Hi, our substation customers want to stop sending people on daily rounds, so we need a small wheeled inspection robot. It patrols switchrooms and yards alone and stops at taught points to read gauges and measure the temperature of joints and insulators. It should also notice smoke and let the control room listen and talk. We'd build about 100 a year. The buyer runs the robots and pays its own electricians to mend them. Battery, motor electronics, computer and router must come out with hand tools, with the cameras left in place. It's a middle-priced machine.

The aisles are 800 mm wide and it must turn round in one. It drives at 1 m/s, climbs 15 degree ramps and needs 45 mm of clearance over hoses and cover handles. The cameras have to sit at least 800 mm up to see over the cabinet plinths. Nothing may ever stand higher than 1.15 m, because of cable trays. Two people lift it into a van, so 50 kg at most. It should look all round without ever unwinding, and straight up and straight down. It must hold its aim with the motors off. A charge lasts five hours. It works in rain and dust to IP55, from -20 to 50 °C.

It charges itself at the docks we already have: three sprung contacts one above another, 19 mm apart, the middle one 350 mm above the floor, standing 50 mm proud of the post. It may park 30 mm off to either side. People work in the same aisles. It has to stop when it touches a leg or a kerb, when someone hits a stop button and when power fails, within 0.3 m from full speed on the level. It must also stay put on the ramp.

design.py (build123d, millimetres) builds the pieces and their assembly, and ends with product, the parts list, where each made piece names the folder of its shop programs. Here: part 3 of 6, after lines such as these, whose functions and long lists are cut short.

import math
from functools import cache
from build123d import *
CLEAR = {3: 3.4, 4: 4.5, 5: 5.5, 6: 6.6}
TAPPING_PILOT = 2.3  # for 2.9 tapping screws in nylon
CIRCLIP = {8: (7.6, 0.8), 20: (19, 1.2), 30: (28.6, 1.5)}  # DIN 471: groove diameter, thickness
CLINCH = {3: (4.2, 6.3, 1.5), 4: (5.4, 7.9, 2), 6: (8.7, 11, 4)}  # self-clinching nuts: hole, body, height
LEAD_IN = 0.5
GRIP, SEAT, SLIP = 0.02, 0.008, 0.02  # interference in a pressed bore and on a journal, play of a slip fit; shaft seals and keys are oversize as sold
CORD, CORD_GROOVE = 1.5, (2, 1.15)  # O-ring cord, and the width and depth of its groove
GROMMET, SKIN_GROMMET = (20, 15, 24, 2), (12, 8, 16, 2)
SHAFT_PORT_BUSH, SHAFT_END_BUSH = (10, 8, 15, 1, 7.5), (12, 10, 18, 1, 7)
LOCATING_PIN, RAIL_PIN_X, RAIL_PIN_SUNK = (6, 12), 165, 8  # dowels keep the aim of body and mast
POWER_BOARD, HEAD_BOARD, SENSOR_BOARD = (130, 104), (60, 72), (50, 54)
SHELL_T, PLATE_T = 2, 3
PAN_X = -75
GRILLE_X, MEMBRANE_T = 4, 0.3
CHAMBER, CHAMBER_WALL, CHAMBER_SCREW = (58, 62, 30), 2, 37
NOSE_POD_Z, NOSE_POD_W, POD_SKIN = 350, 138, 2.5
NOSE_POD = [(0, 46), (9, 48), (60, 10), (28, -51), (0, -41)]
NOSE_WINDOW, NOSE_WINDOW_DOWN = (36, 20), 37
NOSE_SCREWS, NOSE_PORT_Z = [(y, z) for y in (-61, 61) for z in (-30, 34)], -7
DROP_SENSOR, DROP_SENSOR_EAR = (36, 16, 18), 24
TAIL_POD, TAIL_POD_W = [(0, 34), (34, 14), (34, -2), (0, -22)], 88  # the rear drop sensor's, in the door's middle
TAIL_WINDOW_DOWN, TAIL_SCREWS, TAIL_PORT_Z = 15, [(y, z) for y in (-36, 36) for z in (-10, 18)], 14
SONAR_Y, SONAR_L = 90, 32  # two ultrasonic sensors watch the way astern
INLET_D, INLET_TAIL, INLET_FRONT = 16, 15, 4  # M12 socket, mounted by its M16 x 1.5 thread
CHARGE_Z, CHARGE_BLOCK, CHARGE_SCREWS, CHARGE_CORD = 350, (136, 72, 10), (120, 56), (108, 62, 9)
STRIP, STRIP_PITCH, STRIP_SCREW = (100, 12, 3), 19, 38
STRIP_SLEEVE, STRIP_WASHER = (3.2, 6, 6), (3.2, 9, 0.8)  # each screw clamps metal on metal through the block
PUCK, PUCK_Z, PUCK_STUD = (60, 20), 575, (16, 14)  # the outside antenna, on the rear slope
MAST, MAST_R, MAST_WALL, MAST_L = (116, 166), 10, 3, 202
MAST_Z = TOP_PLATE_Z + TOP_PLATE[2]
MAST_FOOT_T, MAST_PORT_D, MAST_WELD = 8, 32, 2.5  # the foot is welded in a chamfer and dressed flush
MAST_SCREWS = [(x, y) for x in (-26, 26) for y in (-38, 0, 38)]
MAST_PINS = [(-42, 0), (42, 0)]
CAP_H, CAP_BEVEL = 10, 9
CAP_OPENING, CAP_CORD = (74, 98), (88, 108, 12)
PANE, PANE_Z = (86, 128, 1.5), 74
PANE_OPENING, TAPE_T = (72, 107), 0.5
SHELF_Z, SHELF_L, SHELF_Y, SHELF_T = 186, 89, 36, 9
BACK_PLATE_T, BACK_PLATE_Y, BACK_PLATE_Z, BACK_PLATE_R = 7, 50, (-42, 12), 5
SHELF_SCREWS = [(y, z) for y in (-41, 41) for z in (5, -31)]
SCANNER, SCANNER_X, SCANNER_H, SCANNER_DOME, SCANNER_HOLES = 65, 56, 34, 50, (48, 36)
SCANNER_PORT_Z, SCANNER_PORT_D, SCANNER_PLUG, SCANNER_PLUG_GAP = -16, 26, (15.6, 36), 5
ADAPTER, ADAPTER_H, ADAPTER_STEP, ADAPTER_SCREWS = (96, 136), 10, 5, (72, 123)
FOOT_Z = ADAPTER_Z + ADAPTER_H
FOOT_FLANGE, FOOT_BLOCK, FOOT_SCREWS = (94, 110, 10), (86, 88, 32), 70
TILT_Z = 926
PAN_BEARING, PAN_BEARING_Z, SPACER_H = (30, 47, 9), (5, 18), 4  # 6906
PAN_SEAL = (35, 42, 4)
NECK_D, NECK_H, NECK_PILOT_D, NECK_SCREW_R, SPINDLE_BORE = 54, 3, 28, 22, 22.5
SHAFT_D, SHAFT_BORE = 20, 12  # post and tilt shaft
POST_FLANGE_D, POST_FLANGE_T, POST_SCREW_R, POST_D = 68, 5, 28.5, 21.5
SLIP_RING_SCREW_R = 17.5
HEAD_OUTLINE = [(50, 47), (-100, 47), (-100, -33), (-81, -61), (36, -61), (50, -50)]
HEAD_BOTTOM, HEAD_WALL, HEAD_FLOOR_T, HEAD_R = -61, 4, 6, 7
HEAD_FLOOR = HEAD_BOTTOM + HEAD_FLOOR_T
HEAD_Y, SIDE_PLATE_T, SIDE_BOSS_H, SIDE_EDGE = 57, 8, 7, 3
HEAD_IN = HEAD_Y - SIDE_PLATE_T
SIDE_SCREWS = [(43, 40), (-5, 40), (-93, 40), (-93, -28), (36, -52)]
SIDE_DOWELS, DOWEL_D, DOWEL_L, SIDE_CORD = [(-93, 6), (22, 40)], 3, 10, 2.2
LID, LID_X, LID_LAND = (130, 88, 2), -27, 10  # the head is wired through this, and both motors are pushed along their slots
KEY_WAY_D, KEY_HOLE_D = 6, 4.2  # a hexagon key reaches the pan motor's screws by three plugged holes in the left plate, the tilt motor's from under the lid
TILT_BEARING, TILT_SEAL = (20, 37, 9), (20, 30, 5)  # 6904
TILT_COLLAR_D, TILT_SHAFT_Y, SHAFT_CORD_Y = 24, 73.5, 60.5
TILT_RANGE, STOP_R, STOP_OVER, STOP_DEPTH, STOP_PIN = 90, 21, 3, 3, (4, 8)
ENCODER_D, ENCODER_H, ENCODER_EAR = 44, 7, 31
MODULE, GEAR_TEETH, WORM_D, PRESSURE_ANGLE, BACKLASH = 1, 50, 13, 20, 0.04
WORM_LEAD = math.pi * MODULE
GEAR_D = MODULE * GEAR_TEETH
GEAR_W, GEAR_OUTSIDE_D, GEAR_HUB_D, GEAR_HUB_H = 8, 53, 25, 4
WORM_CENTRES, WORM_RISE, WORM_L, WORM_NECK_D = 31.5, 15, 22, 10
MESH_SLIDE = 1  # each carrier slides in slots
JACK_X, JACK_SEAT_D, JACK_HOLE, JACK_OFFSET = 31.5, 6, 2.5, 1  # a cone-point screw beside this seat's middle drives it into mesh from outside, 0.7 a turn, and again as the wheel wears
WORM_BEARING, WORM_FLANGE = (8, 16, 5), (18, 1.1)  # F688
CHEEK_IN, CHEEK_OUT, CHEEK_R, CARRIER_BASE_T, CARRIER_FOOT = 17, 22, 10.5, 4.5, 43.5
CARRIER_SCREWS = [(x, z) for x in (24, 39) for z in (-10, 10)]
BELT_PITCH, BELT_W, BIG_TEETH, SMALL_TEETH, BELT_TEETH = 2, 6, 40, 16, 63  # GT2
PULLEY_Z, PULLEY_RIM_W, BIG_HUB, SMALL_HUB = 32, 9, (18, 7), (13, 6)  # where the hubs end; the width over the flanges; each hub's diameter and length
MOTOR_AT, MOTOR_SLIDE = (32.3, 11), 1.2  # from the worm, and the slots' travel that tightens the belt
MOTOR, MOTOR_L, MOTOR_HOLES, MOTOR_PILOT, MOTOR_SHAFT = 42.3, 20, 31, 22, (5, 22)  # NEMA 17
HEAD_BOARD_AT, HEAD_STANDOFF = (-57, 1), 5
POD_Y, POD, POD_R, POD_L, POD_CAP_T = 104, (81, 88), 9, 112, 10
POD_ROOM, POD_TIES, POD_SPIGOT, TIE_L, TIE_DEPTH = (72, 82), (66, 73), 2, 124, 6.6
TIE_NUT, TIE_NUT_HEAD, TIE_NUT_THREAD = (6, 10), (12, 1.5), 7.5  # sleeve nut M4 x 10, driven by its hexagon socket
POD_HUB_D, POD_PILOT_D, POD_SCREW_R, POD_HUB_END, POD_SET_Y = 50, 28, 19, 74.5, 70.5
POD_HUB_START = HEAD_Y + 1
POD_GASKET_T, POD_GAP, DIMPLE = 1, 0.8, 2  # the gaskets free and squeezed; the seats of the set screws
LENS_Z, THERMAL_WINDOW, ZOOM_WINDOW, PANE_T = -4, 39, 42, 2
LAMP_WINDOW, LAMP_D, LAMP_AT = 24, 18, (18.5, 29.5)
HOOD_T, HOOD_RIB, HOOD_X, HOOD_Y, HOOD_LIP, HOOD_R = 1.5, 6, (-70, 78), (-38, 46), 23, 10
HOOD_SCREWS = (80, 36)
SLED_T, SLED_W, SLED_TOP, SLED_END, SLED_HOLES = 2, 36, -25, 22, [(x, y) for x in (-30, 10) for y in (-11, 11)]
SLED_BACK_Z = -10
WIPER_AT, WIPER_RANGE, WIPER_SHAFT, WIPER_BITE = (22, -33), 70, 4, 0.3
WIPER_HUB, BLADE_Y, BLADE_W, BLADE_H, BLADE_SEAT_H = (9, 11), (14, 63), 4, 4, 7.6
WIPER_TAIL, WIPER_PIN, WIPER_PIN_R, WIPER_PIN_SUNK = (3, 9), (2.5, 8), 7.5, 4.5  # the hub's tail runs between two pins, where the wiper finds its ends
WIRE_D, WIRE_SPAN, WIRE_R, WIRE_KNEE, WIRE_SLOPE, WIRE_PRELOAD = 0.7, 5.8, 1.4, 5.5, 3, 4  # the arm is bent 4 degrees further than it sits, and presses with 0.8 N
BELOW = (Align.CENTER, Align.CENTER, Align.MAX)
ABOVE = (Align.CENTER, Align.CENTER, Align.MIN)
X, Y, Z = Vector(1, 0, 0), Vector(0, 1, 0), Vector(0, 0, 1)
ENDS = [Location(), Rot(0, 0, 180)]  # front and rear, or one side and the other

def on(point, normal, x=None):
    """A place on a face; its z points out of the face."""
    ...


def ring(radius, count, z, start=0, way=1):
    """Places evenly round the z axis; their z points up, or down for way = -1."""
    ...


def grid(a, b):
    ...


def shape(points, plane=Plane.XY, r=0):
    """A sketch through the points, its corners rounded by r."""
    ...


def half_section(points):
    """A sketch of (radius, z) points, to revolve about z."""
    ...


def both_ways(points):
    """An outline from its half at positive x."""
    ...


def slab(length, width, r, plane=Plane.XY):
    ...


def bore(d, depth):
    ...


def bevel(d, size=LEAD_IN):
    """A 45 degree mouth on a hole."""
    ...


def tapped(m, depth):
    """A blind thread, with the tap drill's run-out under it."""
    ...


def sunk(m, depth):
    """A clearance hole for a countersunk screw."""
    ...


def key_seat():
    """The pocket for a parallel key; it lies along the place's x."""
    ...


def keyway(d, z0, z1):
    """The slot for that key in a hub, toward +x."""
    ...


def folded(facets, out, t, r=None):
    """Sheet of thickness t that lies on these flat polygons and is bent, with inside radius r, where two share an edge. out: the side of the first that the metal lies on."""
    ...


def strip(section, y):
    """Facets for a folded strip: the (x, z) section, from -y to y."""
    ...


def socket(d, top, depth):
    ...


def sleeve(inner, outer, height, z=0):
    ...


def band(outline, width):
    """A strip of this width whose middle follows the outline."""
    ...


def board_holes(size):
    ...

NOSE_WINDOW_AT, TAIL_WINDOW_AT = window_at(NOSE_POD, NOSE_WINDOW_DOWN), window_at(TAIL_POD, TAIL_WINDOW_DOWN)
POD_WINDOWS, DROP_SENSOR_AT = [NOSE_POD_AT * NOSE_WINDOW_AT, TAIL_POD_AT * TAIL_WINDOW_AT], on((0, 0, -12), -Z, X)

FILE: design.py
def make_speaker():
    with BuildPart() as speaker:
        revolve(half_section([(0, 5), (8, 5), (22, 0), (25, 0), (25, 3), (13, 9), (13, 16), (0, 16)]), Axis.Z)
    return speaker.part


def make_microphone():
    with BuildPart() as capsule:
        Cylinder(9.7 / 2, 4.5, align=ABOVE)
    return capsule.part


CHAMBER_BOARD_Z = CHAMBER[2] - CHAMBER_WALL - 8


def make_gas_chamber():
    """A cup whose mouth lies on z = 0, against the vent plate."""
    length, width, height = CHAMBER
    with BuildPart() as cup:
        extrude(slab(length, width, 3), height)
        with BuildSketch():
            SlotCenterToCenter(2 * CHAMBER_SCREW, 9, rotation=90)
        extrude(amount=10)
        extrude(slab(length - 2 * CHAMBER_WALL, width - 2 * CHAMBER_WALL, 1), height - CHAMBER_WALL, mode=Mode.SUBTRACT)
        extrude(slab(length - CHAMBER_WALL + 0.2, width - CHAMBER_WALL + 0.2, 1), MEMBRANE_T, mode=Mode.SUBTRACT)  # this rebate clamps the membrane's rim to the plate
        with Locations(*[on((x, y, CHAMBER_BOARD_Z), -Z) for x, y in board_holes(SENSOR_BOARD)]):
            Cylinder(3.5, height - CHAMBER_BOARD_Z, align=BELOW)
            bore(TAPPING_PILOT, 8.6)
        with Locations(*[on((0, y, 0), -Z) for y in (-CHAMBER_SCREW, CHAMBER_SCREW)]):
            bore(TAPPING_PILOT, 10)
        with Locations(on((0, width / 2, CHAMBER_BOARD_Z - 3.5), Y)):  # the lead is sealed in here
            bore(4.5, CHAMBER_WALL)
    return cup.part


def make_membrane():
    with BuildPart() as membrane:
        extrude(slab(CHAMBER[0] - CHAMBER_WALL, CHAMBER[1] - CHAMBER_WALL, 1), MEMBRANE_T)
    return membrane.part


def sensor_pod(section, width, rounds, screws, window):
    """A hollow on the wall x = 0, with a drop sensor behind its window. rounds: the radii of its section's second and third corner."""
    with BuildSketch(Plane.XZ) as outer:
        add(shape(section))
        for corner, r in zip(section[1:], rounds):
            fillet(outer.vertices().sort_by_distance(corner)[0], r)
    with BuildSketch(Plane.XZ) as inner:
        add(shape([(-10, section[0][1]), *section, (-10, section[-1][1])]))
        offset(amount=-POD_SKIN, kind=Kind.INTERSECTION)
        fillet(inner.vertices().sort_by_distance(section[2])[0], rounds[1] - POD_SKIN)
    with BuildPart() as pod:
        extrude(outer.sketch, width / 2, both=True)
        extrude(inner.sketch, width / 2 - POD_SKIN, both=True, mode=Mode.SUBTRACT)
        with Locations(*[on((0, y, z), -X, Y) for y, z in screws]):
            Box(13, 8, 11, align=BELOW)
            bore(TAPPING_PILOT, 9)
        with Locations(*[window * DROP_SENSOR_AT * Pos(x, 0, 0) for x in (-DROP_SENSOR_EAR, DROP_SENSOR_EAR)]):
            Cylinder(4, 11, align=BELOW)
            bore(TAPPING_PILOT, 9)
        extrude(slab(NOSE_WINDOW[0] + 0.4, NOSE_WINDOW[1] + 0.4, 1, Plane(window)), -PANE[2], mode=Mode.SUBTRACT)
        extrude(slab(NOSE_WINDOW[0] - 5, NOSE_WINDOW[1] - 5, 1, Plane(window)), -4, mode=Mode.SUBTRACT)
    return pod.part


def make_nose_pod():
    return sensor_pod(NOSE_POD, NOSE_POD_W, (8, 14), NOSE_SCREWS, NOSE_WINDOW_AT)


def make_tail_pod():
    return sensor_pod(TAIL_POD, TAIL_POD_W, (4, 4), TAIL_SCREWS, TAIL_WINDOW_AT)


def make_nose_window():
    with BuildPart() as window:
        extrude(slab(*NOSE_WINDOW, 1), -PANE[2])
    return window.part


def make_drop_sensor():
    length, width, height = DROP_SENSOR
    with BuildPart() as sensor:
        with Locations((0, 0, -8)):
            Box(length, width, height, align=ABOVE)
        Box(2 * DROP_SENSOR_EAR + 8, 8, 2, align=ABOVE)
        with Locations(*[(x, 0, 2) for x in (-DROP_SENSOR_EAR, DROP_SENSOR_EAR)]):
            bore(3.2, 2)
    return sensor.part


STRIP_SCREWS = [Pos(x, k * STRIP_PITCH, CHARGE_BLOCK[2] - 1) for k in (-1, 0, 1) for x in (-STRIP_SCREW, STRIP_SCREW)]


def make_charging_block():
    length, width, height = CHARGE_BLOCK
    with BuildPart() as block:
        extrude(slab(length, width, 6), height)
        chamfer(block.edges().group_by(Axis.Z)[-1], 1)
        for k in (-1, 0, 1):  # the strips lie 1 below the face
            extrude(slab(STRIP[0] + 0.6, STRIP[1] + 0.6, 3.5, Plane((0, k * STRIP_PITCH, height))), -STRIP[2] - 1, mode=Mode.SUBTRACT)
        with Locations(*STRIP_SCREWS):
            bore(STRIP_SLEEVE[1] + 0.1, height)
        with Locations(*[(x, y, height) for x, y in grid(*CHARGE_SCREWS)]):
            sunk(4, height)
        extrude(band(slab(*CHARGE_CORD), CORD_GROOVE[0]), CORD_GROOVE[1], dir=Z, mode=Mode.SUBTRACT)
    return block.part


def make_charging_strip():
    with BuildPart() as contact:
        extrude(slab(*STRIP[:2], 3.5), -STRIP[2])
        with Locations((-STRIP_SCREW, 0, 0), (STRIP_SCREW, 0, 0)):
            sunk(3, STRIP[2])
    return contact.part


def make_stop_button():
    """22 mm panel unit with a 40 mm mushroom head and two contact blocks."""
    with BuildPart() as button:
        revolve(half_section([(0, -47), (11, -47), (11, 0), (14.7, 0), (14.7, 11), (9, 11), (9, 20), (20, 22), (20, 33), (14, 38), (0, 39)]), Axis.Z)
    return button.part


def make_charge_inlet():
    r = INLET_D / 2
    with BuildPart() as inlet:
        revolve(half_section([(0, -INLET_TAIL), (r, -INLET_TAIL), (r, 0), (10, 0), (10, INLET_FRONT), (6, INLET_FRONT), (6, INLET_FRONT - 9), (0, INLET_FRONT - 9)]), Axis.Z)
    return inlet.part


def make_inlet_cap():
    with BuildPart() as cap:
        revolve(half_section([(0, INLET_FRONT - 7), (6, INLET_FRONT - 7), (6, INLET_FRONT), (7.5, INLET_FRONT), (7.5, INLET_FRONT + 5), (0, INLET_FRONT + 5)]), Axis.Z)
    return cap.part


def make_puck():
    (d, height), (stud, length) = PUCK, PUCK_STUD
    with BuildPart() as puck:
        Cylinder(d / 2, height, align=ABOVE)
        fillet(puck.edges().group_by(Axis.Z)[-1], 0.6 * height)
        Cylinder(stud / 2, length, align=BELOW)
    return puck.part


def make_sonar():
    with BuildPart() as sonar:
        revolve(half_section([(0, -SONAR_L), (11, -SONAR_L), (11, 0), (13, 0), (13, 1), (11.5, 2.5), (8, 2.5), (8, 2), (0, 2)]), Axis.Z)
    return sonar.part


@cache
def push_switch():
    with BuildPart() as switch:
        revolve(half_section([(0, -32), (11, -32), (11, 0), (12.5, 0), (12.5, 1), (11, 2), (8, 2), (8, 1.5), (0, 1.5)]), Axis.Z)
    return switch.part


# ---------------------------------------------------------------- mast
MAST_AT = Pos(PAN_X, 0, MAST_Z)
PANE_AT = on((MAST[0] / 2, 0, PANE_Z), X, Y)
SHELF_AT = Pos(MAST[0] / 2, 0, SHELF_Z)
MAST_PORT = SHELF_AT * on((0, 0, SCANNER_PORT_Z), X)
SCANNER_SOCKET = on((-SCANNER / 2, 0, SCANNER_PORT_Z), -X)
MAST_ROOM = (MAST[0] - 2 * MAST_WALL, MAST[1] - 2 * MAST_WALL)


def mast_section():
    with BuildSketch() as section:
        RectangleRounded(*MAST, MAST_R)
        RectangleRounded(*MAST_ROOM, MAST_R - MAST_WALL, mode=Mode.SUBTRACT)
    return section.sketch


def make_mast_tube():
    with BuildPart() as tube:
        extrude(mast_section(), MAST_L)
        extrude(slab(PANE[0] + 0.6, PANE[1] + 0.6, 4.3, Plane(PANE_AT)), -PANE[2] - TAPE_T, mode=Mode.SUBTRACT)
        extrude(slab(*PANE_OPENING, 6, Plane(PANE_AT)), -MAST_WALL, mode=Mode.SUBTRACT)
        with Locations(*[SHELF_AT * on((0, y, z), X) for y, z in SHELF_SCREWS]):
            bore(CLINCH[4][0], MAST_WALL)
        with Locations(MAST_PORT):  # thinned for its grommet
            bore(GROMMET[2] + 2, MAST_WALL - SHELL_T)
            bore(GROMMET[0], MAST_WALL)
    return tube.part


def make_mast_foot():
    with BuildPart() as foot:
        extrude(slab(MAST_ROOM[0] - 0.2, MAST_ROOM[1] - 0.2, MAST_R - MAST_WALL), MAST_FOOT_T)
        chamfer(foot.edges().group_by(Axis.Z)[0], MAST_WELD)
        with Locations((0, 0, MAST_FOOT_T)):
            bore(MAST_PORT_D, MAST_FOOT_T)
            with Locations(*MAST_SCREWS):
                bore(CLEAR[6], MAST_FOOT_T)
            with Locations(*MAST_PINS):
                bore(LOCATING_PIN[0] + 0.1, MAST_FOOT_T)
        for y in (-60, 60):
            extrude(slab(80, 18, 8, Plane((0, y, 0))), MAST_FOOT_T, mode=Mode.SUBTRACT)
    return foot.part


def make_mast_cap():
    with BuildPart() as cap:
        extrude(slab(*MAST, MAST_R), CAP_H)
        chamfer(cap.edges().group_by(Axis.Z)[-1], CAP_BEVEL)
        extrude(slab(MAST_ROOM[0] - 0.6, MAST_ROOM[1] - 0.6, MAST_R - MAST_WALL), -2)
        extrude(slab(*CAP_OPENING, 10), CAP_H, both=True, mode=Mode.SUBTRACT)
        with Locations(*[(x, y, CAP_H) for x, y in grid(*ADAPTER_SCREWS)]):
            bore(4, CAP_H + 2)
        extrude(Pos(0, 0, CAP_H) * band(slab(*CAP_CORD), CORD_GROOVE[0]), CORD_GROOVE[1], dir=-Z, mode=Mode.SUBTRACT)
    return cap.part


def make_mast_window():
    with BuildPart() as window:
        extrude(slab(*PANE[:2], 4), -PANE[2])
    return window.part


def make_window_tape():
    with BuildPart() as tape:
        extrude(slab(*PANE[:2], 4), -TAPE_T)
        extrude(slab(*PANE_OPENING, 6), -TAPE_T, mode=Mode.SUBTRACT)
    return tape.part


def make_antenna():
    with BuildPart() as antenna:
        Box(18, 90, 1, align=BELOW)
    return antenna.part


def make_scanner_bracket():
    """The mast's face lies on x = 0, the shelf's underside on z = 0."""
    low, high = BACK_PLATE_Z
    half = [(BACK_PLATE_Y, 0), (BACK_PLATE_Y, BACK_PLATE_T), (SHELF_Y - 9, BACK_PLATE_T), (SHELF_Y, SHELF_L / 3), (SHELF_Y, SHELF_L)]
    with BuildPart() as bracket:
        with BuildSketch() as shelf:
            add(shape([(x, y) for y, x in both_ways(half)]))
            fillet(shelf.vertices().filter_by(lambda v: abs(v.Y) <= SHELF_Y), 6.5)
        extrude(amount=SHELF_T, dir=Z)
        with Locations((BACK_PLATE_T / 2, 0, low)):
            Box(BACK_PLATE_T, 2 * BACK_PLATE_Y, high - low, align=ABOVE)
        extrude(slab(2 * BACK_PLATE_Y, high - low, BACK_PLATE_R, Plane((0, 0, (low + high) / 2), x_dir=Y, z_dir=X)), SHELF_L, mode=Mode.INTERSECT)
        with Locations(*[on((BACK_PLATE_T, y, z), X) for y, z in SHELF_SCREWS]):
            bore(CLEAR[4], BACK_PLATE_T)
        with Locations(on((BACK_PLATE_T, 0, SCANNER_PORT_Z), X)):
            bore(SCANNER_PORT_D, BACK_PLATE_T)
        with Locations(*[(SCANNER_X + x, y, SHELF_T) for x, y in grid(*SCANNER_HOLES)]):
            sunk(3, SHELF_T)
    return bracket.part


def make_scanner_body():
    """It hangs below z = 0."""
    with BuildPart() as body:
        extrude(slab(SCANNER, SCANNER, 6), -SCANNER_H)
        chamfer(body.edges().group_by(Axis.Z)[0], 5)
        with Locations(*[(0, y, -7) for y in (-SCANNER / 2, SCANNER / 2)]):  # cooling fins
            with GridLocations(6.2, 1, 9, 1):
                Box(3.4, 11, SCANNER_H, align=BELOW, mode=Mode.SUBTRACT)
        with Locations(SCANNER_SOCKET):  # M12 x 1
            Cylinder(6, 13, align=ABOVE)
        with Locations(*grid(*SCANNER_HOLES)):
            bore(3, 5)
    return body.part

def make_scanner_plug():
    d, length = SCANNER_PLUG
    with BuildPart() as plug:
        Cylinder(d / 2, length, align=ABOVE)
        chamfer(plug.edges().group_by(Axis.Z)[-1], 1)
        with Locations(on((0, 0, 0), -Z)):
            bore(12, 13 - SCANNER_PLUG_GAP)
    return plug.part


def make_scanner_dome():
    with BuildPart() as dome:
        with Locations((0, 0, -SCANNER_H)):
            Cylinder(SCANNER_DOME / 2, 3, align=BELOW)
        with Locations((0, 0, -SCANNER_H - 3)):
            Sphere(SCANNER_DOME / 2, arc_size2=0, align=None)
    return dome.part


# ---------------------------------------------------------------- head foot and pan bearing
FOOT_AT, AXES = Pos(PAN_X, 0, FOOT_Z), Pos(PAN_X, 0, TILT_Z)
NECK_TOP = TILT_Z + HEAD_BOTTOM - FOOT_Z
POST_SHOULDER = NECK_TOP + HEAD_FLOOR_T
PAN_GEAR_Z = POST_SHOULDER + WORM_RISE
NECK_SCREWS = ring(NECK_SCREW_R, 6, NECK_TOP - NECK_H, 30, -1)
POST_SCREWS = ring(POST_SCREW_R, 4, -POST_FLANGE_T, 0, -1)
POST_KEY = on((SHAFT_D / 2, 0, PAN_GEAR_Z - GEAR_HUB_H / 2), X, Z)


def make_adapter():
    with BuildPart() as adapter:
        extrude(slab(*ADAPTER, 3), ADAPTER_STEP)
        extrude(slab(*FOOT_FLANGE[:2], 5), ADAPTER_H)
        with Locations((0, 0, ADAPTER_H)):
            bore(POST_FLANGE_D + 0.4, ADAPTER_H)  # centres on the post's flange
        with Locations(*[on((x, y, 0), -Z) for x, y in grid(FOOT_SCREWS, FOOT_SCREWS)]):
            sunk(6, ADAPTER_H)
        with Locations(*[(x, y, ADAPTER_STEP) for x, y in grid(*ADAPTER_SCREWS)]):
            sunk(4, ADAPTER_STEP)
    return adapter.part


def make_head_foot():
    top = FOOT_BLOCK[2]
    with BuildPart() as foot:
        extrude(slab(*FOOT_FLANGE[:2], 5), FOOT_FLANGE[2])
        extrude(slab(*FOOT_BLOCK[:2], 4), top)
        chamfer(foot.edges().group_by(Axis.Z)[-1], 1)
        with Locations(on((0, 0, 0), -Z)):
            bore(PAN_BEARING[1], PAN_BEARING_Z[1] + PAN_BEARING[2])
            bevel(PAN_BEARING[1])
            bore(PAN_SEAL[1], top)
        with Locations((0, 0, top)):
            bevel(PAN_SEAL[1])
        with Locations(*[on((x, y, 0), -Z) for x, y in grid(FOOT_SCREWS, FOOT_SCREWS)]):
            tapped(6, 13)
        with Locations(*ring(POST_SCREW_R, 4, 0, 0, -1)):
            tapped(4, 9)
    return foot.part


def make_bearing_spacer():
    outer, inner = PAN_BEARING[1] / 2 - 0.05, PAN_BEARING[1] / 2 - 2.5
    with BuildPart() as spacer:
        revolve(half_section([(inner, 0), (outer - 0.3, 0), (outer, 0.3), (outer, SPACER_H - 0.3), (outer - 0.3, SPACER_H), (inner, SPACER_H)]), Axis.Z)
    return spacer.part


def clip_groove(d, z, way=1):
    """(radius, z) points of a circlip's groove that starts at z, behind a journal, and runs up or down to the slimmer end."""
    groove, t = CIRCLIP[d]
    return [((d + SEAT) / 2, z), (groove / 2, z), (groove / 2, z + way * (t + 0.1)), (slim(d), z + way * (t + 0.1))]


def slim(d):
    """The radius of a shaft's end that its bearing slips over."""
    return d / 2 - 0.01


def make_pan_spindle():
    d, seal, b = PAN_BEARING[0], PAN_SEAL[0] / 2, SPINDLE_BORE / 2
    end, shoulder, neck, pilot = 1.6, PAN_BEARING_Z[1] + PAN_BEARING[2], NECK_TOP - NECK_H, NECK_PILOT_D / 2 - 0.01
    with BuildPart() as spindle:
        revolve(half_section([(b, end), (slim(d) - LEAD_IN, end), (slim(d), end + LEAD_IN), *clip_groove(d, PAN_BEARING_Z[0], -1)[::-1], ((d + SEAT) / 2, shoulder), (seal - LEAD_IN, shoulder),
                              (seal, shoulder + 1), (seal, neck), (NECK_D / 2, neck), (NECK_D / 2, NECK_TOP), (pilot, NECK_TOP), (pilot, NECK_TOP + 3.5), (pilot - LEAD_IN, NECK_TOP + 4), (b, NECK_TOP + 4)]), Axis.Z)
        with Locations(*NECK_SCREWS):
            bore(CLEAR[3], NECK_H)
    return spindle.part


def make_pan_post():
    r, b, pilot = (SHAFT_D + SEAT) / 2, SHAFT_BORE / 2, PAN_BEARING[1] / 2 - 0.01
    step, clip = PAN_BEARING_Z[0] - SPACER_H, PAN_GEAR_Z + GEAR_W / 2
    with BuildPart() as post:
        revolve(half_section([(b, -POST_FLANGE_T), (POST_FLANGE_D / 2 - LEAD_IN, -POST_FLANGE_T), (POST_FLANGE_D / 2, LEAD_IN - POST_FLANGE_T), (POST_FLANGE_D / 2, 0), (pilot, 0),
                              (pilot, step - 0.3), (pilot - 0.3, step), (POST_D / 2, step), (POST_D / 2, POST_SHOULDER), (r, POST_SHOULDER), *clip_groove(SHAFT_D, clip),
                              (slim(SHAFT_D), clip + 3), (slim(SHAFT_D) - LEAD_IN, clip + 3.5), (b, clip + 3.5)]), Axis.Z)
        with Locations(POST_KEY):
            add(key_seat(), mode=Mode.SUBTRACT)
        with Locations(*POST_SCREWS):
            sunk(4, POST_FLANGE_T)
        with Locations(*ring(SLIP_RING_SCREW_R, 3, -POST_FLANGE_T, 45, -1)):
            bore(3, POST_FLANGE_T + step)
    return post.part


def make_slip_ring_body():
    """22 mm capsule; its flange lies under z = 0."""
    with BuildPart() as body:
        Cylinder(22, 2.5, align=BELOW)
        Cylinder(11, 34, align=BELOW)
        bore(8.1, 10)
        add(sleeve(8, 12.1, 4.1, -7.05), mode=Mode.SUBTRACT)
        with Locations(*ring(SLIP_RING_SCREW_R, 3, 0, 45)):
            bore(CLEAR[3], 2.5)
    return body.part


def make_slip_ring_rotor():
    with BuildPart() as rotor:
        with Locations((0, 0, -10)):
            Cylinder(4, 19, align=ABOVE)
        add(sleeve(7, 12, 4, -7))  # its bearing
    return rotor.part


def make_encoder_body():
    with BuildPart() as body:
        with BuildSketch():
            Circle(ENCODER_D / 2)
            SlotCenterToCenter(2 * ENCODER_EAR, 9, rotation=90)
            Circle(GEAR_HUB_D / 2 + 1.05, mode=Mode.SUBTRACT)
        extrude(amount=ENCODER_H - 0.5)
        with Locations(*[(0, y, ENCODER_H) for y in (-ENCODER_EAR, ENCODER_EAR)]):
            bore(3, ENCODER_H)
    return body.part


def make_encoder_rotor():
    with BuildPart() as rotor:
        add(sleeve(SHAFT_D + 0.05, GEAR_HUB_D, ENCODER_H))
        add(sleeve(GEAR_HUB_D - 1, GEAR_HUB_D + 2, ENCODER_H - 2, 1))
    return rotor.part


# ---------------------------------------------------------------- worm drive, the same for pan and tilt
# In a drive's frame the worm lies along z, its wheel toward -x, and the carrier stands on y = -WORM_RISE.
PAN_DRIVE = AXES * on((-WORM_CENTRES, 0, HEAD_FLOOR + WORM_RISE), Y, -X)
TILT_DRIVE = AXES * on((-WORM_CENTRES, HEAD_IN - WORM_RISE, 0), Z, -X)
DRIVES = [PAN_DRIVE, TILT_DRIVE]
GEAR_AT = on((-WORM_CENTRES, 0, 0), Y, -X)
MOTOR_SEAT = Pos(*MOTOR_AT, CHEEK_IN)
MOTOR_SCREWS = [Pos(MOTOR_AT[0] + x, MOTOR_AT[1] + y, CHEEK_OUT) for x, y in grid(MOTOR_HOLES, MOTOR_HOLES)[1:]]  # the belt covers the fourth
KEY_WAYS = [AXES.inverse() * PAN_DRIVE * at for at in MOTOR_SCREWS]
JACK_SEAT = on((JACK_X, -WORM_RISE, 0), -Y, X)
WORM_END = PULLEY_Z + PULLEY_RIM_W - 1


def make_worm_carrier():
    mx, my = MOTOR_AT
    reach, foot = MOTOR_HOLES / 2 + 4, CARRIER_FOOT
    with BuildPart() as carrier:
        with BuildSketch(Plane.XY.offset(-CHEEK_OUT)):  # two cheeks on a base
            Circle(CHEEK_R)
            add(shape([(-7.5, -WORM_RISE), (foot, -WORM_RISE), (foot, CARRIER_BASE_T - WORM_RISE), (CHEEK_R, CARRIER_BASE_T - WORM_RISE), (CHEEK_R, 0), (-7.5, 0)]))
            fillet([vertices().sort_by_distance(corner)[0] for corner in ((CHEEK_R, CARRIER_BASE_T - WORM_RISE), (-7.5, -7.5))], 6.5)
        extrude(amount=2 * CHEEK_OUT, dir=Z)
        with Locations((0, CARRIER_BASE_T - WORM_RISE, 0)):
            Box(4 * CHEEK_R, 4 * CHEEK_R, 2 * CHEEK_IN, align=(Align.CENTER, Align.MIN, Align.CENTER), mode=Mode.SUBTRACT)
        motor_plate = [(0, -WORM_RISE), (foot, -WORM_RISE), (mx + reach, my - reach + 1), (mx + reach, my + reach), (mx - reach, my + reach), tuple(Vector(CHEEK_R, 0).rotate(Axis.Z, 140))[:2]]
        extrude(shape(motor_plate, Plane.XY.offset(CHEEK_IN)), CHEEK_OUT - CHEEK_IN, dir=Z)
        with Locations((0, 0, CHEEK_OUT)):
            bore(WORM_BEARING[1] - GRIP / 2, 2 * CHEEK_OUT)
        with BuildSketch(Plane.XY.offset(CHEEK_IN)):
            with Locations(MOTOR_AT):
                SlotCenterToCenter(MOTOR_SLIDE, MOTOR_PILOT + 0.1)
            with Locations(*[tuple(at.position)[:2] for at in MOTOR_SCREWS]):
                SlotCenterToCenter(MOTOR_SLIDE, CLEAR[3])
        extrude(amount=CHEEK_OUT - CHEEK_IN, mode=Mode.SUBTRACT)
        with Locations(*[on((x, -WORM_RISE, z), -Y) for x, z in CARRIER_SCREWS]):
            bore(4, CARRIER_BASE_T)
        with Locations(JACK_SEAT):
            bore(JACK_HOLE, CARRIER_BASE_T)
            bevel(JACK_HOLE, (JACK_SEAT_D - JACK_HOLE) / 2)
        with Locations(on((MOTOR_SCREWS[0].position.X, -WORM_RISE, KEY_WAYS[0].position.Z), -Y)):  # the key passes the tilt drive here
            bore(KEY_WAY_D, CARRIER_BASE_T)
    return carrier.part


WORM_GROOVE = WORM_LEAD / 2 + BACKLASH - 2.5 * MODULE * math.tan(math.radians(PRESSURE_ANGLE))  # width at the root
WORM_CLIP_Z = CHEEK_OUT + WORM_FLANGE[1]
WORM_TAIL = WORM_CLIP_Z + 2


@cache
def make_worm():
    """One start, right-handed; a groove faces -x at z = 0."""
    d = WORM_BEARING[0]
    r, tip, root, neck = (d + SEAT) / 2, WORM_D / 2 + MODULE, WORM_D / 2 - 1.25 * MODULE, WORM_NECK_D / 2
    shoulder, half = WORM_CLIP_Z - WORM_BEARING[2], WORM_L / 2
    mouth = WORM_GROOVE / 2 + (tip + 0.2 - root) * math.tan(math.radians(PRESSURE_ANGLE))
    with BuildPart() as turn:
        with BuildLine() as path:
            Helix(WORM_LEAD, WORM_LEAD, WORM_D / 2)
        sweep(half_section([(root, -WORM_GROOVE / 2), (tip + 0.2, -mouth), (tip + 0.2, mouth), (root, WORM_GROOVE / 2)]), path.line, is_frenet=True)
    with BuildPart() as worm:
        revolve(half_section([(0, -WORM_TAIL), (slim(d) - 0.3, -WORM_TAIL), (slim(d), 0.3 - WORM_TAIL), *clip_groove(d, -WORM_CLIP_Z, -1)[::-1], (r, -shoulder), (neck, -shoulder), (neck, -half),
                              (tip - 1, -half), (tip, 1 - half), (tip, half - 1), (tip - 1, half), (neck, half), (neck, shoulder), (r, shoulder), *clip_groove(d, WORM_CLIP_Z),
                              (slim(d), WORM_END - LEAD_IN), (slim(d) - LEAD_IN, WORM_END), (1.5, WORM_END), (0, WORM_END - 2.6)]), Axis.Z)
        for k in range(-5, 4):
            with Locations((0, 0, (k + 0.5) * WORM_LEAD)):
                add(turn.part, mode=Mode.SUBTRACT)
    return worm.part


def tooth_gap(z):
    """The worm's thread at this height over the wheel's middle is a rack; this is the gap that it rolls out of the rim, toward +x."""
    pitch, rise, slope = GEAR_D / 2, WORM_LEAD / (2 * math.pi), math.tan(math.radians(PRESSURE_ANGLE))
    tip, root = math.sqrt((WORM_D / 2 + 1.25 * MODULE) ** 2 - z * z), WORM_CENTRES - GEAR_OUTSIDE_D / 2 - 0.3

    def flank(u, side):  # u: from the worm's axis
        r = math.hypot(u, z)
        rack = rise * math.atan2(z, u) + side * (WORM_LEAD / 4 + BACKLASH / 2 - (r - WORM_D / 2) * slope)
        touch = (u - WORM_D / 2) / (rise * z / r ** 2 + side * slope * u / r)
        return Vector(WORM_CENTRES - u, touch).rotate(Axis.Z, math.degrees((rack - touch) / pitch))

    one, other = [[flank(u, side) for u in (tip, (tip + root) / 2, root)] for side in (1, -1)]
    with BuildSketch(Plane.XY.offset(z)) as gap:
        with BuildLine():
            ThreePointArc(*one)
            Line(one[-1], other[-1])
            ThreePointArc(*other[::-1])
            Line(other[0], one[0])
        make_face()
    return gap.sketch


@cache
def make_worm_wheel():
    """Throated, so each tooth bears on the worm along a line. The teeth lie about z = 0, one of them toward -x; the hub lies below."""
    low = -GEAR_W / 2 - GEAR_HUB_H
    with BuildPart() as gap:
        loft([tooth_gap(k * (GEAR_W / 4 + 0.05)) for k in range(-2, 3)])
    with BuildPart() as wheel:
        Cylinder(GEAR_OUTSIDE_D / 2, GEAR_W)
        Torus(WORM_CENTRES, WORM_D / 2 - MODULE, mode=Mode.SUBTRACT)
        with PolarLocations(0, GEAR_TEETH, 180 / GEAR_TEETH):
            add(gap.part, mode=Mode.SUBTRACT)
        with Locations((0, 0, low)):
            Cylinder(GEAR_HUB_D / 2, GEAR_HUB_H, align=ABOVE)
        with Locations((0, 0, GEAR_W / 2)):
            bore(SHAFT_D + 0.03, GEAR_W + GEAR_HUB_H)
        with Locations(on((0, 0, low), -Z), Pos(0, 0, GEAR_W / 2)):
            bevel(SHAFT_D + 0.03, 0.3)
        keyway(SHAFT_D, low, GEAR_W / 2)
    return wheel.part


def make_stepper():
    with BuildPart() as motor:
        Box(MOTOR, MOTOR, MOTOR_L, align=BELOW)
        chamfer(motor.edges().filter_by(Axis.Z), 4.5)
        Cylinder(MOTOR_PILOT / 2, 2, align=ABOVE)
        with Locations((0, 0, 2)):
            bore(MOTOR_SHAFT[0] + 0.1, 16)
        with Locations(*grid(MOTOR_HOLES, MOTOR_HOLES)):
            bore(3, 4.5)
    return motor.part


def make_stepper_shaft():
    d, length = MOTOR_SHAFT
    with BuildPart() as shaft:
        with Locations((0, 0, length)):
            Cylinder(d / 2, length + 13.9, align=BELOW)
        with Locations((d - 0.5, 0, length)):  # D flat
            Box(d, d, 15, align=BELOW, mode=Mode.SUBTRACT)
    return shaft.part


def pulley_radius(teeth):
    return teeth * BELT_PITCH / (2 * math.pi) - 0.25


@cache
def pulley(teeth, d, hub, hub_length, screw):
    r, end = pulley_radius(teeth), hub_length + PULLEY_RIM_W
    flange = max(r + 1.5, hub / 2)
    with BuildPart() as part:
        revolve(half_section([(d / 2, 0), (hub / 2, 0), (hub / 2, hub_length), (r, hub_length), (r, end), (d / 2, end)]), Axis.Z)
        for z in (hub_length, end - 1):
            revolve(half_section([(r, z), (flange, z), (flange, z + 1), (r, z + 1)]), Axis.Z)
        with BuildSketch(Plane.XY.offset(hub_length + 1)):
            with PolarLocations(r, teeth):
                Rectangle(1.5, 1.1)
        extrude(amount=PULLEY_RIM_W - 2, mode=Mode.SUBTRACT)
        with Locations(on((hub / 2, 0, hub_length / 2), X)):
            bore(screw, hub / 2)
    return part.part


def make_belt():
    def loop(grow):
        with BuildSketch() as hull:
            with BuildLine():
                (a, b), span = [pulley_radius(n) + grow for n in (BIG_TEETH, SMALL_TEETH)], math.hypot(*MOTOR_AT)
                s = (a - b) / span
                c = math.sqrt(1 - s * s)
                ThreePointArc((a * s, a * c), (-a, 0), (a * s, -a * c))
                Line((a * s, -a * c), (span + b * s, -b * c))
                ThreePointArc((span + b * s, -b * c), (span + b, 0), (span + b * s, b * c))
                Line((span + b * s, b * c), (a * s, a * c))
            make_face()
        return hull.sketch
    with BuildPart() as belt:  # its teeth lie in the pulleys' grooves
        extrude(loop(0.9), BELT_W / 2, both=True)
        extrude(loop(0), BELT_W / 2, both=True, mode=Mode.SUBTRACT)
    return belt.part


# ---------------------------------------------------------------- head housing and tilt shaft
BOSS_IN = HEAD_IN - SIDE_BOSS_H
PAN_CARRIER_SCREWS = [PAN_DRIVE * on((x, -WORM_RISE - HEAD_FLOOR_T, z), -Y) for x, z in CARRIER_SCREWS]
TILT_CARRIER_SCREWS = [TILT_DRIVE * on((x, -WORM_RISE - SIDE_PLATE_T, z), -Y) for x, z in CARRIER_SCREWS]
JACKS = [drive * JACK_SEAT * Pos(-JACK_OFFSET, 0, 0) for drive in DRIVES]
KEY_PLUGS = [on((at.position.X, HEAD_Y, at.position.Z), Y) for at in KEY_WAYS]
KEY_HOLE = Pos(*tuple((AXES.inverse() * TILT_DRIVE * MOTOR_SCREWS[1]).position)[:2], HEAD_OUTLINE[0][1])
PAN_ENCODER_SCREWS = [on((0, y, HEAD_BOTTOM), -Z) for y in (-ENCODER_EAR, ENCODER_EAR)]
TILT_ENCODER_SCREWS = [on((0, -HEAD_Y, z), -Y) for z in (-ENCODER_EAR, ENCODER_EAR)]
HEAD_BOARD_SEAT = on((HEAD_BOARD_AT[0], -HEAD_IN, HEAD_BOARD_AT[1]), Y, -X)
TILT_KEY = on((SHAFT_D / 2, 0, HEAD_IN - WORM_RISE + GEAR_HUB_H / 2), X, Z)
TILT_PORT = on((TILT_COLLAR_D / 2, 0, 0), X)
TILT_SHAFT_AT = AXES * on((0, 0, 0), Y, X)
LID_SEAT = Pos(LID_X, 0, HEAD_OUTLINE[0][1])
LID_OPENING = (LID[0] - 2 * LID_LAND, LID[1] - 2 * LID_LAND, 6.5)
LID_HOLES = [(x * (LID[0] - LID_LAND) / 2, y * (LID[1] - LID_LAND) / 2) for x in (-1, 0, 1) for y in (-1, 0, 1) if x or y]


def mesh_slots(screws, depth):
    """For a worm carrier's screws; they point toward the worm wheel."""
    with BuildSketch(*[Plane((AXES.inverse() * at).position, x_dir=X, z_dir=at.z_axis.direction) for at in screws]) as slots:
        SlotCenterToCenter(MESH_SLIDE, CLEAR[4])
    extrude(slots.sketch, -depth, mode=Mode.SUBTRACT)


def head_section():
    """The extruded ring of the housing, with a rib for each screw and dowel of the side plates; y is the height."""
    with BuildSketch() as room:
        add(shape(HEAD_OUTLINE))
        offset(amount=-HEAD_WALL, kind=Kind.INTERSECTION)
        with Locations((0, HEAD_FLOOR)):
            Rectangle(300, 200, align=(Align.CENTER, Align.MIN), mode=Mode.INTERSECT)
        with Locations(*SIDE_SCREWS, *SIDE_DOWELS):
            RectangleRounded(8, 8, 1, mode=Mode.SUBTRACT)
    with BuildSketch() as section:
        add(shape(HEAD_OUTLINE, r=HEAD_R))
        add(max(room.faces(), key=lambda f: f.area), mode=Mode.SUBTRACT)
    return section.sketch


def side_cord_line():
    with BuildSketch() as line:
        add(shape(HEAD_OUTLINE, r=HEAD_R))
        offset(amount=-SIDE_CORD)
    return line.sketch


def make_head_frame():
    with BuildPart() as frame:
        extrude(Plane.XZ * head_section(), HEAD_IN, both=True)
        for s in (-1, 1):
            with Locations(*[on((x, s * HEAD_IN, z), Y * s) for x, z in SIDE_SCREWS]):
                tapped(3, 9)
            with Locations(*[on((x, s * HEAD_IN, z), Y * s) for x, z in SIDE_DOWELS]):
                bore(DOWEL_D - GRIP, DOWEL_L / 2 + 1)
        with Locations(on((0, 0, HEAD_BOTTOM), -Z)):
            bore(NECK_PILOT_D, HEAD_FLOOR_T)
            bevel(NECK_PILOT_D)
        with Locations(*[Pos(0, 0, FOOT_Z - TILT_Z + NECK_H) * at for at in NECK_SCREWS]):
            bore(3, HEAD_FLOOR_T)
        with Locations(*PAN_ENCODER_SCREWS):
            sunk(3, HEAD_FLOOR_T)
        mesh_slots(PAN_CARRIER_SCREWS, HEAD_FLOOR_T)
        with Locations(AXES.inverse() * JACKS[0] * Pos(0, 0, HEAD_FLOOR_T)):
            bore(4, HEAD_FLOOR_T)
        with Locations(KEY_HOLE):  # the lid's gasket closes it
            bore(KEY_HOLE_D, HEAD_WALL)
        extrude(slab(*LID_OPENING, Plane(LID_SEAT)), -3 * HEAD_WALL, mode=Mode.SUBTRACT)
        with Locations(*[LID_SEAT * Pos(hole) for hole in LID_HOLES]):
            bore(3, HEAD_WALL)
    return frame.part


def make_head_lid():
    with BuildPart() as lid:
        extrude(slab(*LID[:2], 5), LID[2])
        with Locations(*[(x, y, LID[2]) for x, y in LID_HOLES]):
            bore(CLEAR[3], LID[2])
    return lid.part


def make_lid_gasket():
    with BuildPart() as gasket:
        extrude(slab(*LID[:2], 5), POD_GASKET_T)
        extrude(slab(*LID_OPENING), POD_GASKET_T, mode=Mode.SUBTRACT)
        with Locations(*[(x, y, POD_GASKET_T) for x, y in LID_HOLES]):
            bore(CLEAR[3], POD_GASKET_T)
    return gasket.part


def side_plate(side):
    """side: 1 left, -1 right."""
    inner, outer = [Plane((0, side * y, 0), x_dir=X, z_dir=-Y) for y in (HEAD_IN, HEAD_Y)]
    sweep_angle = 2 * (TILT_RANGE + STOP_OVER) - 2 * math.degrees(0.5 / STOP_R)
    with BuildPart() as plate:
        extrude(shape(HEAD_OUTLINE, inner, HEAD_R), SIDE_PLATE_T, dir=Y * side)
        fillet(plate.edges().group_by(Axis.Y)[-(side > 0)], SIDE_EDGE)
        with BuildSketch(inner):  # boss for the bearing; on the right it carries the encoder too
            SlotOverall(2 * ENCODER_EAR + 10, ENCODER_D, rotation=90) if side < 0 else Circle(ENCODER_D / 2)
        extrude(amount=SIDE_BOSS_H, dir=Y * -side)
        extrude(inner * band(side_cord_line(), CORD_GROOVE[0]), CORD_GROOVE[1], dir=Y * side, mode=Mode.SUBTRACT)
        with Locations(on((0, side * BOSS_IN, 0), Y * -side)):
            bore(TILT_BEARING[1] - GRIP, TILT_BEARING[2])
            bevel(TILT_BEARING[1] - GRIP)
            bore(TILT_SEAL[1], SIDE_PLATE_T + SIDE_BOSS_H)
        with BuildSketch(outer):  # the stop pin runs in this groove
            with BuildLine():
                path = CenterArc((0, 0), STOP_R, 90 - sweep_angle / 2, sweep_angle)
            SlotArc(path, STOP_PIN[0] + 1)
        extrude(amount=STOP_DEPTH, dir=Y * -side, mode=Mode.SUBTRACT)
        with Locations(*[on((x, side * HEAD_Y, z), Y * side) for x, z in SIDE_SCREWS]):
            sunk(3, SIDE_PLATE_T)
        with Locations(*[on((x, side * HEAD_IN, z), Y * -side) for x, z in SIDE_DOWELS]):
            bore(DOWEL_D + 0.02, DOWEL_L / 2 - 0.5)
        if side > 0:
            mesh_slots(TILT_CARRIER_SCREWS, SIDE_PLATE_T)
            with Locations(AXES.inverse() * JACKS[1] * Pos(0, 0, SIDE_PLATE_T)):
                bore(4, SIDE_PLATE_T)
            with Locations(*KEY_PLUGS):
                bore(KEY_WAY_D, SIDE_PLATE_T)
        else:
            with Locations(*TILT_ENCODER_SCREWS):
                sunk(3, SIDE_PLATE_T + SIDE_BOSS_H)
            with Locations(*[HEAD_BOARD_SEAT * Pos(x, y) for x, y in board_holes(HEAD_BOARD)]):
                tapped(3, 5)
    return plate.part


def make_left_plate():
    return side_plate(1)


def make_right_plate():
    return side_plate(-1)


def make_tilt_shaft():
    """Along z, which points to the robot's left. Both side plates slip on with their bearings."""
    r, b, c, end, low = slim(SHAFT_D), SHAFT_BORE / 2, TILT_COLLAR_D / 2, TILT_SHAFT_Y, SHAFT_D / 2 - CORD_GROOVE[1]
    gear, encoder = HEAD_IN - WORM_RISE - GEAR_W / 2, ENCODER_H - BOSS_IN
    near, far = SHAFT_CORD_Y - CORD_GROOVE[0] / 2, SHAFT_CORD_Y + CORD_GROOVE[0] / 2
    stub = [(r, near), (low, near), (low, far), (r, far), (r, end - 0.8), (r - 0.4, end), (b, end)]
    with BuildPart() as shaft:
        revolve(half_section([*[(x, -z) for x, z in reversed(stub)], (r, encoder), (c, encoder), (c, gear), (r, gear), *stub]), Axis.Z)
        with Locations(TILT_PORT):  # the camera leads go in here
            bore(SHAFT_PORT_BUSH[0], c)
        with Locations(TILT_KEY):
            add(key_seat(), mode=Mode.SUBTRACT)
        with Locations(*[on((x * SHAFT_D / 2, 0, z * POD_SET_Y), X * x) for x, z in grid(2, 2)]):
            Cone(0, DIMPLE, DIMPLE, align=BELOW, mode=Mode.SUBTRACT)
    return shaft.part


# ---------------------------------------------------------------- pods
POD_AT = {side: AXES * Pos(0, side * POD_Y, 0) for side in (1, -1)}
POD_FACE = POD_L / 2 + POD_CAP_T
POD_WALL_Y = POD_Y - POD[0] / 2
HUB_SCREWS = ring(POD_SCREW_R, 4, POD_HUB_START, 45, -1)
HUB_AT = [AXES * end * on((0, 0, 0), Y, -X) for end in ENDS]
HOOD_Z = POD[1] / 2 + HOOD_RIB
SLED_BACK = POD_SPIGOT - POD_L / 2
WIPER_SEAT = on((-SLED_BACK, *WIPER_AT), X, Y)
LAMPS_AT = [(y, LAMP_AT[1]) for y in (-LAMP_AT[0], LAMP_AT[0])]
WIPER_PIN_OFF = math.degrees(math.asin((WIPER_TAIL[0] + WIPER_PIN[0]) / 2 / WIPER_PIN_R))
WIPER_PINS = [Pos(*WIPER_AT, POD_CAP_T) * Rot(0, 0, turn) * Pos(0, -WIPER_PIN_R) for turn in (-WIPER_PIN_OFF, WIPER_RANGE + WIPER_PIN_OFF)]


def make_pod_hub():
    r, pilot = SHAFT_D / 2 + 0.01, POD_PILOT_D / 2 - 0.01
    with BuildPart() as hub:
        revolve(half_section([(r + LEAD_IN, POD_HUB_START), (POD_HUB_D / 2, POD_HUB_START), (POD_HUB_D / 2, POD_WALL_Y), (pilot, POD_WALL_Y), (pilot, POD_HUB_END - LEAD_IN),
                              (pilot - LEAD_IN, POD_HUB_END), (r, POD_HUB_END), (r, POD_HUB_START + LEAD_IN)]), Axis.Z)
        with Locations(*HUB_SCREWS):
            sunk(4, POD_WALL_Y - POD_HUB_START)
        with Locations(on((0, STOP_R, POD_HUB_START), -Z)):
            bore(STOP_PIN[0] - GRIP, POD_WALL_Y - POD_HUB_START)
        with Locations(*[on((s * pilot, 0, POD_SET_Y), X * s) for s in (-1, 1)]):
            bore(4, pilot)
    return hub.part


def pod_section(ribs=True):
    """The extruded tube, with a port for a tie rod in each corner and two ribs for the hood."""
    with BuildSketch() as section:
        RectangleRounded(*POD, POD_R)
        if ribs:
            with Locations(*[(y, POD[1] / 2) for y in (-HOOD_SCREWS[1] / 2, HOOD_SCREWS[1] / 2)]):
                Rectangle(6, 2 * HOOD_RIB)
        with BuildSketch(mode=Mode.SUBTRACT):
            Rectangle(*POD_ROOM)
            with Locations(*grid(*POD_ROOM)):
                RectangleRounded(15, 18, 4, mode=Mode.SUBTRACT)
        with Locations(*grid(*POD_TIES)):
            Circle(CLEAR[4] / 2, mode=Mode.SUBTRACT)
    return section.sketch


def make_pod_tube():
    """As on the left: the hub comes from -y."""
    wall = (POD[0] - POD_ROOM[0]) / 2
    with BuildPart() as tube:
        extrude(Plane.YZ * pod_section(), POD_L / 2 - POD_GAP, both=True)
        with Locations(on((0, -POD[0] / 2, 0), -Y)):
            bore(POD_PILOT_D, wall)
            with PolarLocations(POD_SCREW_R, 4, 45):
                bore(4, wall)
        with Locations(*[(x, y, HOOD_Z) for x, y in grid(*HOOD_SCREWS)]):
            tapped(3, 6)
    return tube.part


def make_pod_gasket():
    with BuildPart() as gasket:
        extrude(pod_section(ribs=False), POD_GASKET_T / 2, both=True)
    return gasket.part


def cap_blank():
    """An end cap along z: its spigot below z = 0, its face at POD_CAP_T."""
    with BuildPart(mode=Mode.PRIVATE) as cap:
        extrude(slab(*POD, POD_R), POD_CAP_T)
        chamfer(cap.edges().group_by(Axis.Z)[-1], 1)
        with BuildSketch() as spigot:
            Rectangle(POD_ROOM[0] - 0.4, POD_ROOM[1] - 0.4)
            chamfer(spigot.vertices(), 14.5)
        extrude(amount=-POD_SPIGOT)
    return cap.part


def window_seat(d, depth, clear=None):
    bore(d + 0.2, depth)
    bore(clear or d - 4, POD_CAP_T + POD_SPIGOT)


def tie_threads():
    with Locations(*[on((x, y, 0), -Z) for x, y in grid(*POD_TIES)]):
        tapped(4, TIE_DEPTH)


def make_rear_cap():
    with BuildPart() as cap:
        add(cap_blank())
        with Locations(*[(x, y, POD_CAP_T) for x, y in grid(*POD_TIES)]):
            bore(TIE_NUT[0] + 0.5, POD_CAP_T)
        with Locations(*[on((y, SLED_BACK_Z, -POD_SPIGOT), -Z) for _, y in SLED_HOLES[:2]]):
            tapped(3, 7)
        extrude(slab(54, 32, 6.5, Plane((0, 15, -POD_SPIGOT))), POD_CAP_T - 1, mode=Mode.SUBTRACT)  # room for the camera's plugs
    return cap.part


def make_tie_nut():
    with BuildPart() as sleeve:
        Cylinder(TIE_NUT_HEAD[0] / 2, TIE_NUT_HEAD[1], align=ABOVE)
        fillet(sleeve.edges().group_by(Axis.Z)[-1], 0.9)
        Cylinder(TIE_NUT[0] / 2, TIE_NUT[1], align=BELOW)
        with Locations(on((0, 0, -TIE_NUT[1]), -Z)):
            bore(4, TIE_NUT_THREAD)
        socket(3, TIE_NUT_HEAD[1], 3)
    return sleeve.part


def make_thermal_cap():
    with BuildPart() as cap:
        add(cap_blank())
        with Locations((0, LENS_Z, POD_CAP_T)):
            window_seat(THERMAL_WINDOW, PANE_T + 2)
            bevel(THERMAL_WINDOW + 0.2, 2)
        tie_threads()
    return cap.part


def make_zoom_cap():
    with BuildPart() as cap:
        add(cap_blank())
        with Locations((0, LENS_Z, POD_CAP_T)):
            window_seat(ZOOM_WINDOW, PANE_T)
        with Locations(*[(x, y, POD_CAP_T) for x, y in LAMPS_AT]):
            window_seat(LAMP_WINDOW, PANE_T, LAMP_D)
        with Locations((*WIPER_AT, POD_CAP_T)):
            bore(8, POD_CAP_T + POD_SPIGOT)
        with Locations(*WIPER_PINS):
            bore(WIPER_PIN[0] - GRIP, WIPER_PIN_SUNK)
        tie_threads()
    return cap.part


@cache
def disc(d, height):
    with BuildPart() as part:
        Cylinder(d / 2, height, align=BELOW)
    return part.part


def make_camera_sled():
    low = SLED_TOP - SLED_T
    with BuildPart() as sled:
        add(folded(strip([(SLED_END, low), (SLED_BACK, low), (SLED_BACK, SLED_BACK_Z + 6)], SLED_W / 2), Z, SLED_T))
        with Locations(*[(x, y, SLED_TOP) for x, y in SLED_HOLES], *[on((SLED_BACK + SLED_T, y, SLED_BACK_Z), X) for _, y in SLED_HOLES[:2]]):
            bore(CLEAR[3], SLED_T)
    return sled.part


def camera(front, barrel):
    """A camera block on the sled, with its lens barrel ending just behind the front cap."""
    with BuildPart() as part:
        with Locations(((front - 42) / 2, 0, LENS_Z)):
            Box(front + 42, 44, 2 * (LENS_Z - SLED_TOP))
        chamfer(part.edges().filter_by(Axis.X), 3)
        with Locations(on((front, 0, LENS_Z), X)):
            Cylinder(barrel / 2 - 3, POD_L / 2 - 4 - front, align=ABOVE)
        with Locations(on((POD_L / 2 - 4, 0, LENS_Z), X)):
            Cylinder(barrel / 2, 14, align=BELOW)
        with Locations(*[on((x, y, SLED_TOP), -Z) for x, y in SLED_HOLES]):
            bore(3, 6)
    return part.part


def hood(side):
    inner, outer = side * HOOD_Y[0], side * (HOOD_Y[1] - HOOD_T)
    x0, x1 = HOOD_X
    with BuildPart() as part:
        add(folded([[(x0, inner, HOOD_Z), (x1, inner, HOOD_Z), (x1, outer, HOOD_Z), (x0, outer, HOOD_Z)],
                    [(x0, outer, HOOD_Z), (x1, outer, HOOD_Z), (x1, outer, HOOD_LIP), (x0, outer, HOOD_LIP)]], Z, HOOD_T, HOOD_R))
        fillet(part.edges().filter_by(Axis.Y).group_by(Axis.Z)[0], 6)
        fillet(part.edges().filter_by(Axis.Z).group_by(Axis.Y)[-(side < 0)], 12)
        with Locations(*[(x, y, HOOD_Z + HOOD_T) for x, y in grid(*HOOD_SCREWS)]):
            bore(CLEAR[3], HOOD_T)
    return part.part


def make_left_hood():
    return hood(1)


def make_right_hood():
    return hood(-1)


WIPER_FACE = POD_CAP_T + POD_SPIGOT


def make_wiper_motor():
    with BuildPart() as motor:
        Cylinder(6, 34, align=BELOW)
        Cylinder(4, WIPER_FACE, align=ABOVE)
        with Locations((0, 0, WIPER_FACE)):
            bore(WIPER_SHAFT + 0.06, WIPER_FACE + 4)
    return motor.part


def wiper_shaft_end():
    with BuildSketch(Plane.XY.offset(WIPER_FACE)) as section:
        Circle(WIPER_SHAFT / 2 + 0.05)
        with Locations((0, WIPER_SHAFT - 0.45)):
            Rectangle(WIPER_SHAFT, WIPER_SHAFT, mode=Mode.SUBTRACT)
    return section.sketch


def make_wiper_shaft():
    with BuildPart() as shaft:
        with Locations((0, 0, WIPER_FACE + 6.5)):
            Cylinder(WIPER_SHAFT / 2, WIPER_FACE + 10.4, align=BELOW)
            with Locations((0, WIPER_SHAFT - 0.5)):  # D flat
                Box(WIPER_SHAFT, WIPER_SHAFT, 6.5, align=BELOW, mode=Mode.SUBTRACT)
    return shaft.part


BLADE_SEAT = Vector(0, sum(BLADE_Y) / 2, WIPER_FACE + BLADE_SEAT_H)
WIRE_Z = BLADE_SEAT.Z + (BLADE_SEAT.Y - WIRE_KNEE) * math.tan(math.radians(WIRE_SLOPE))
WIRE_START = Vector(WIRE_SPAN / 2, -WIPER_HUB[0] / 3, WIRE_Z)


def make_wiper_hub():
    d, height = WIPER_HUB
    with BuildPart() as hub:
        with Locations((0, 0, WIPER_FACE + 0.5)):
            Cylinder(d / 2, height, align=ABOVE)
            Box(*WIPER_TAIL, WIPER_PIN[1] - WIPER_PIN_SUNK - 0.5, align=(Align.CENTER, Align.MAX, Align.MIN))
        extrude(wiper_shaft_end(), 6.5, mode=Mode.SUBTRACT)
        with Locations(*[on((s * WIRE_SPAN / 2, d / 2, WIRE_Z), Y) for s in (-1, 1)]):
            bore(WIRE_D + 0.3, d)
    return hub.part


def make_wiper_arm():
    """A hairpin of spring wire, whose closed end presses on the middle of the blade."""
    leg = [WIRE_START, Vector(WIRE_SPAN / 2, WIRE_KNEE, WIRE_Z), BLADE_SEAT + X * WIRE_SPAN / 2]
    with BuildPart() as arm:
        with BuildLine() as path:
            FilletPolyline(*leg, *[p - X * WIRE_SPAN for p in reversed(leg)], radius=WIRE_R)
        with BuildSketch(Plane(WIRE_START, z_dir=Y)):
            Circle(WIRE_D / 2)
        sweep(path=path.wire())
    return arm.part
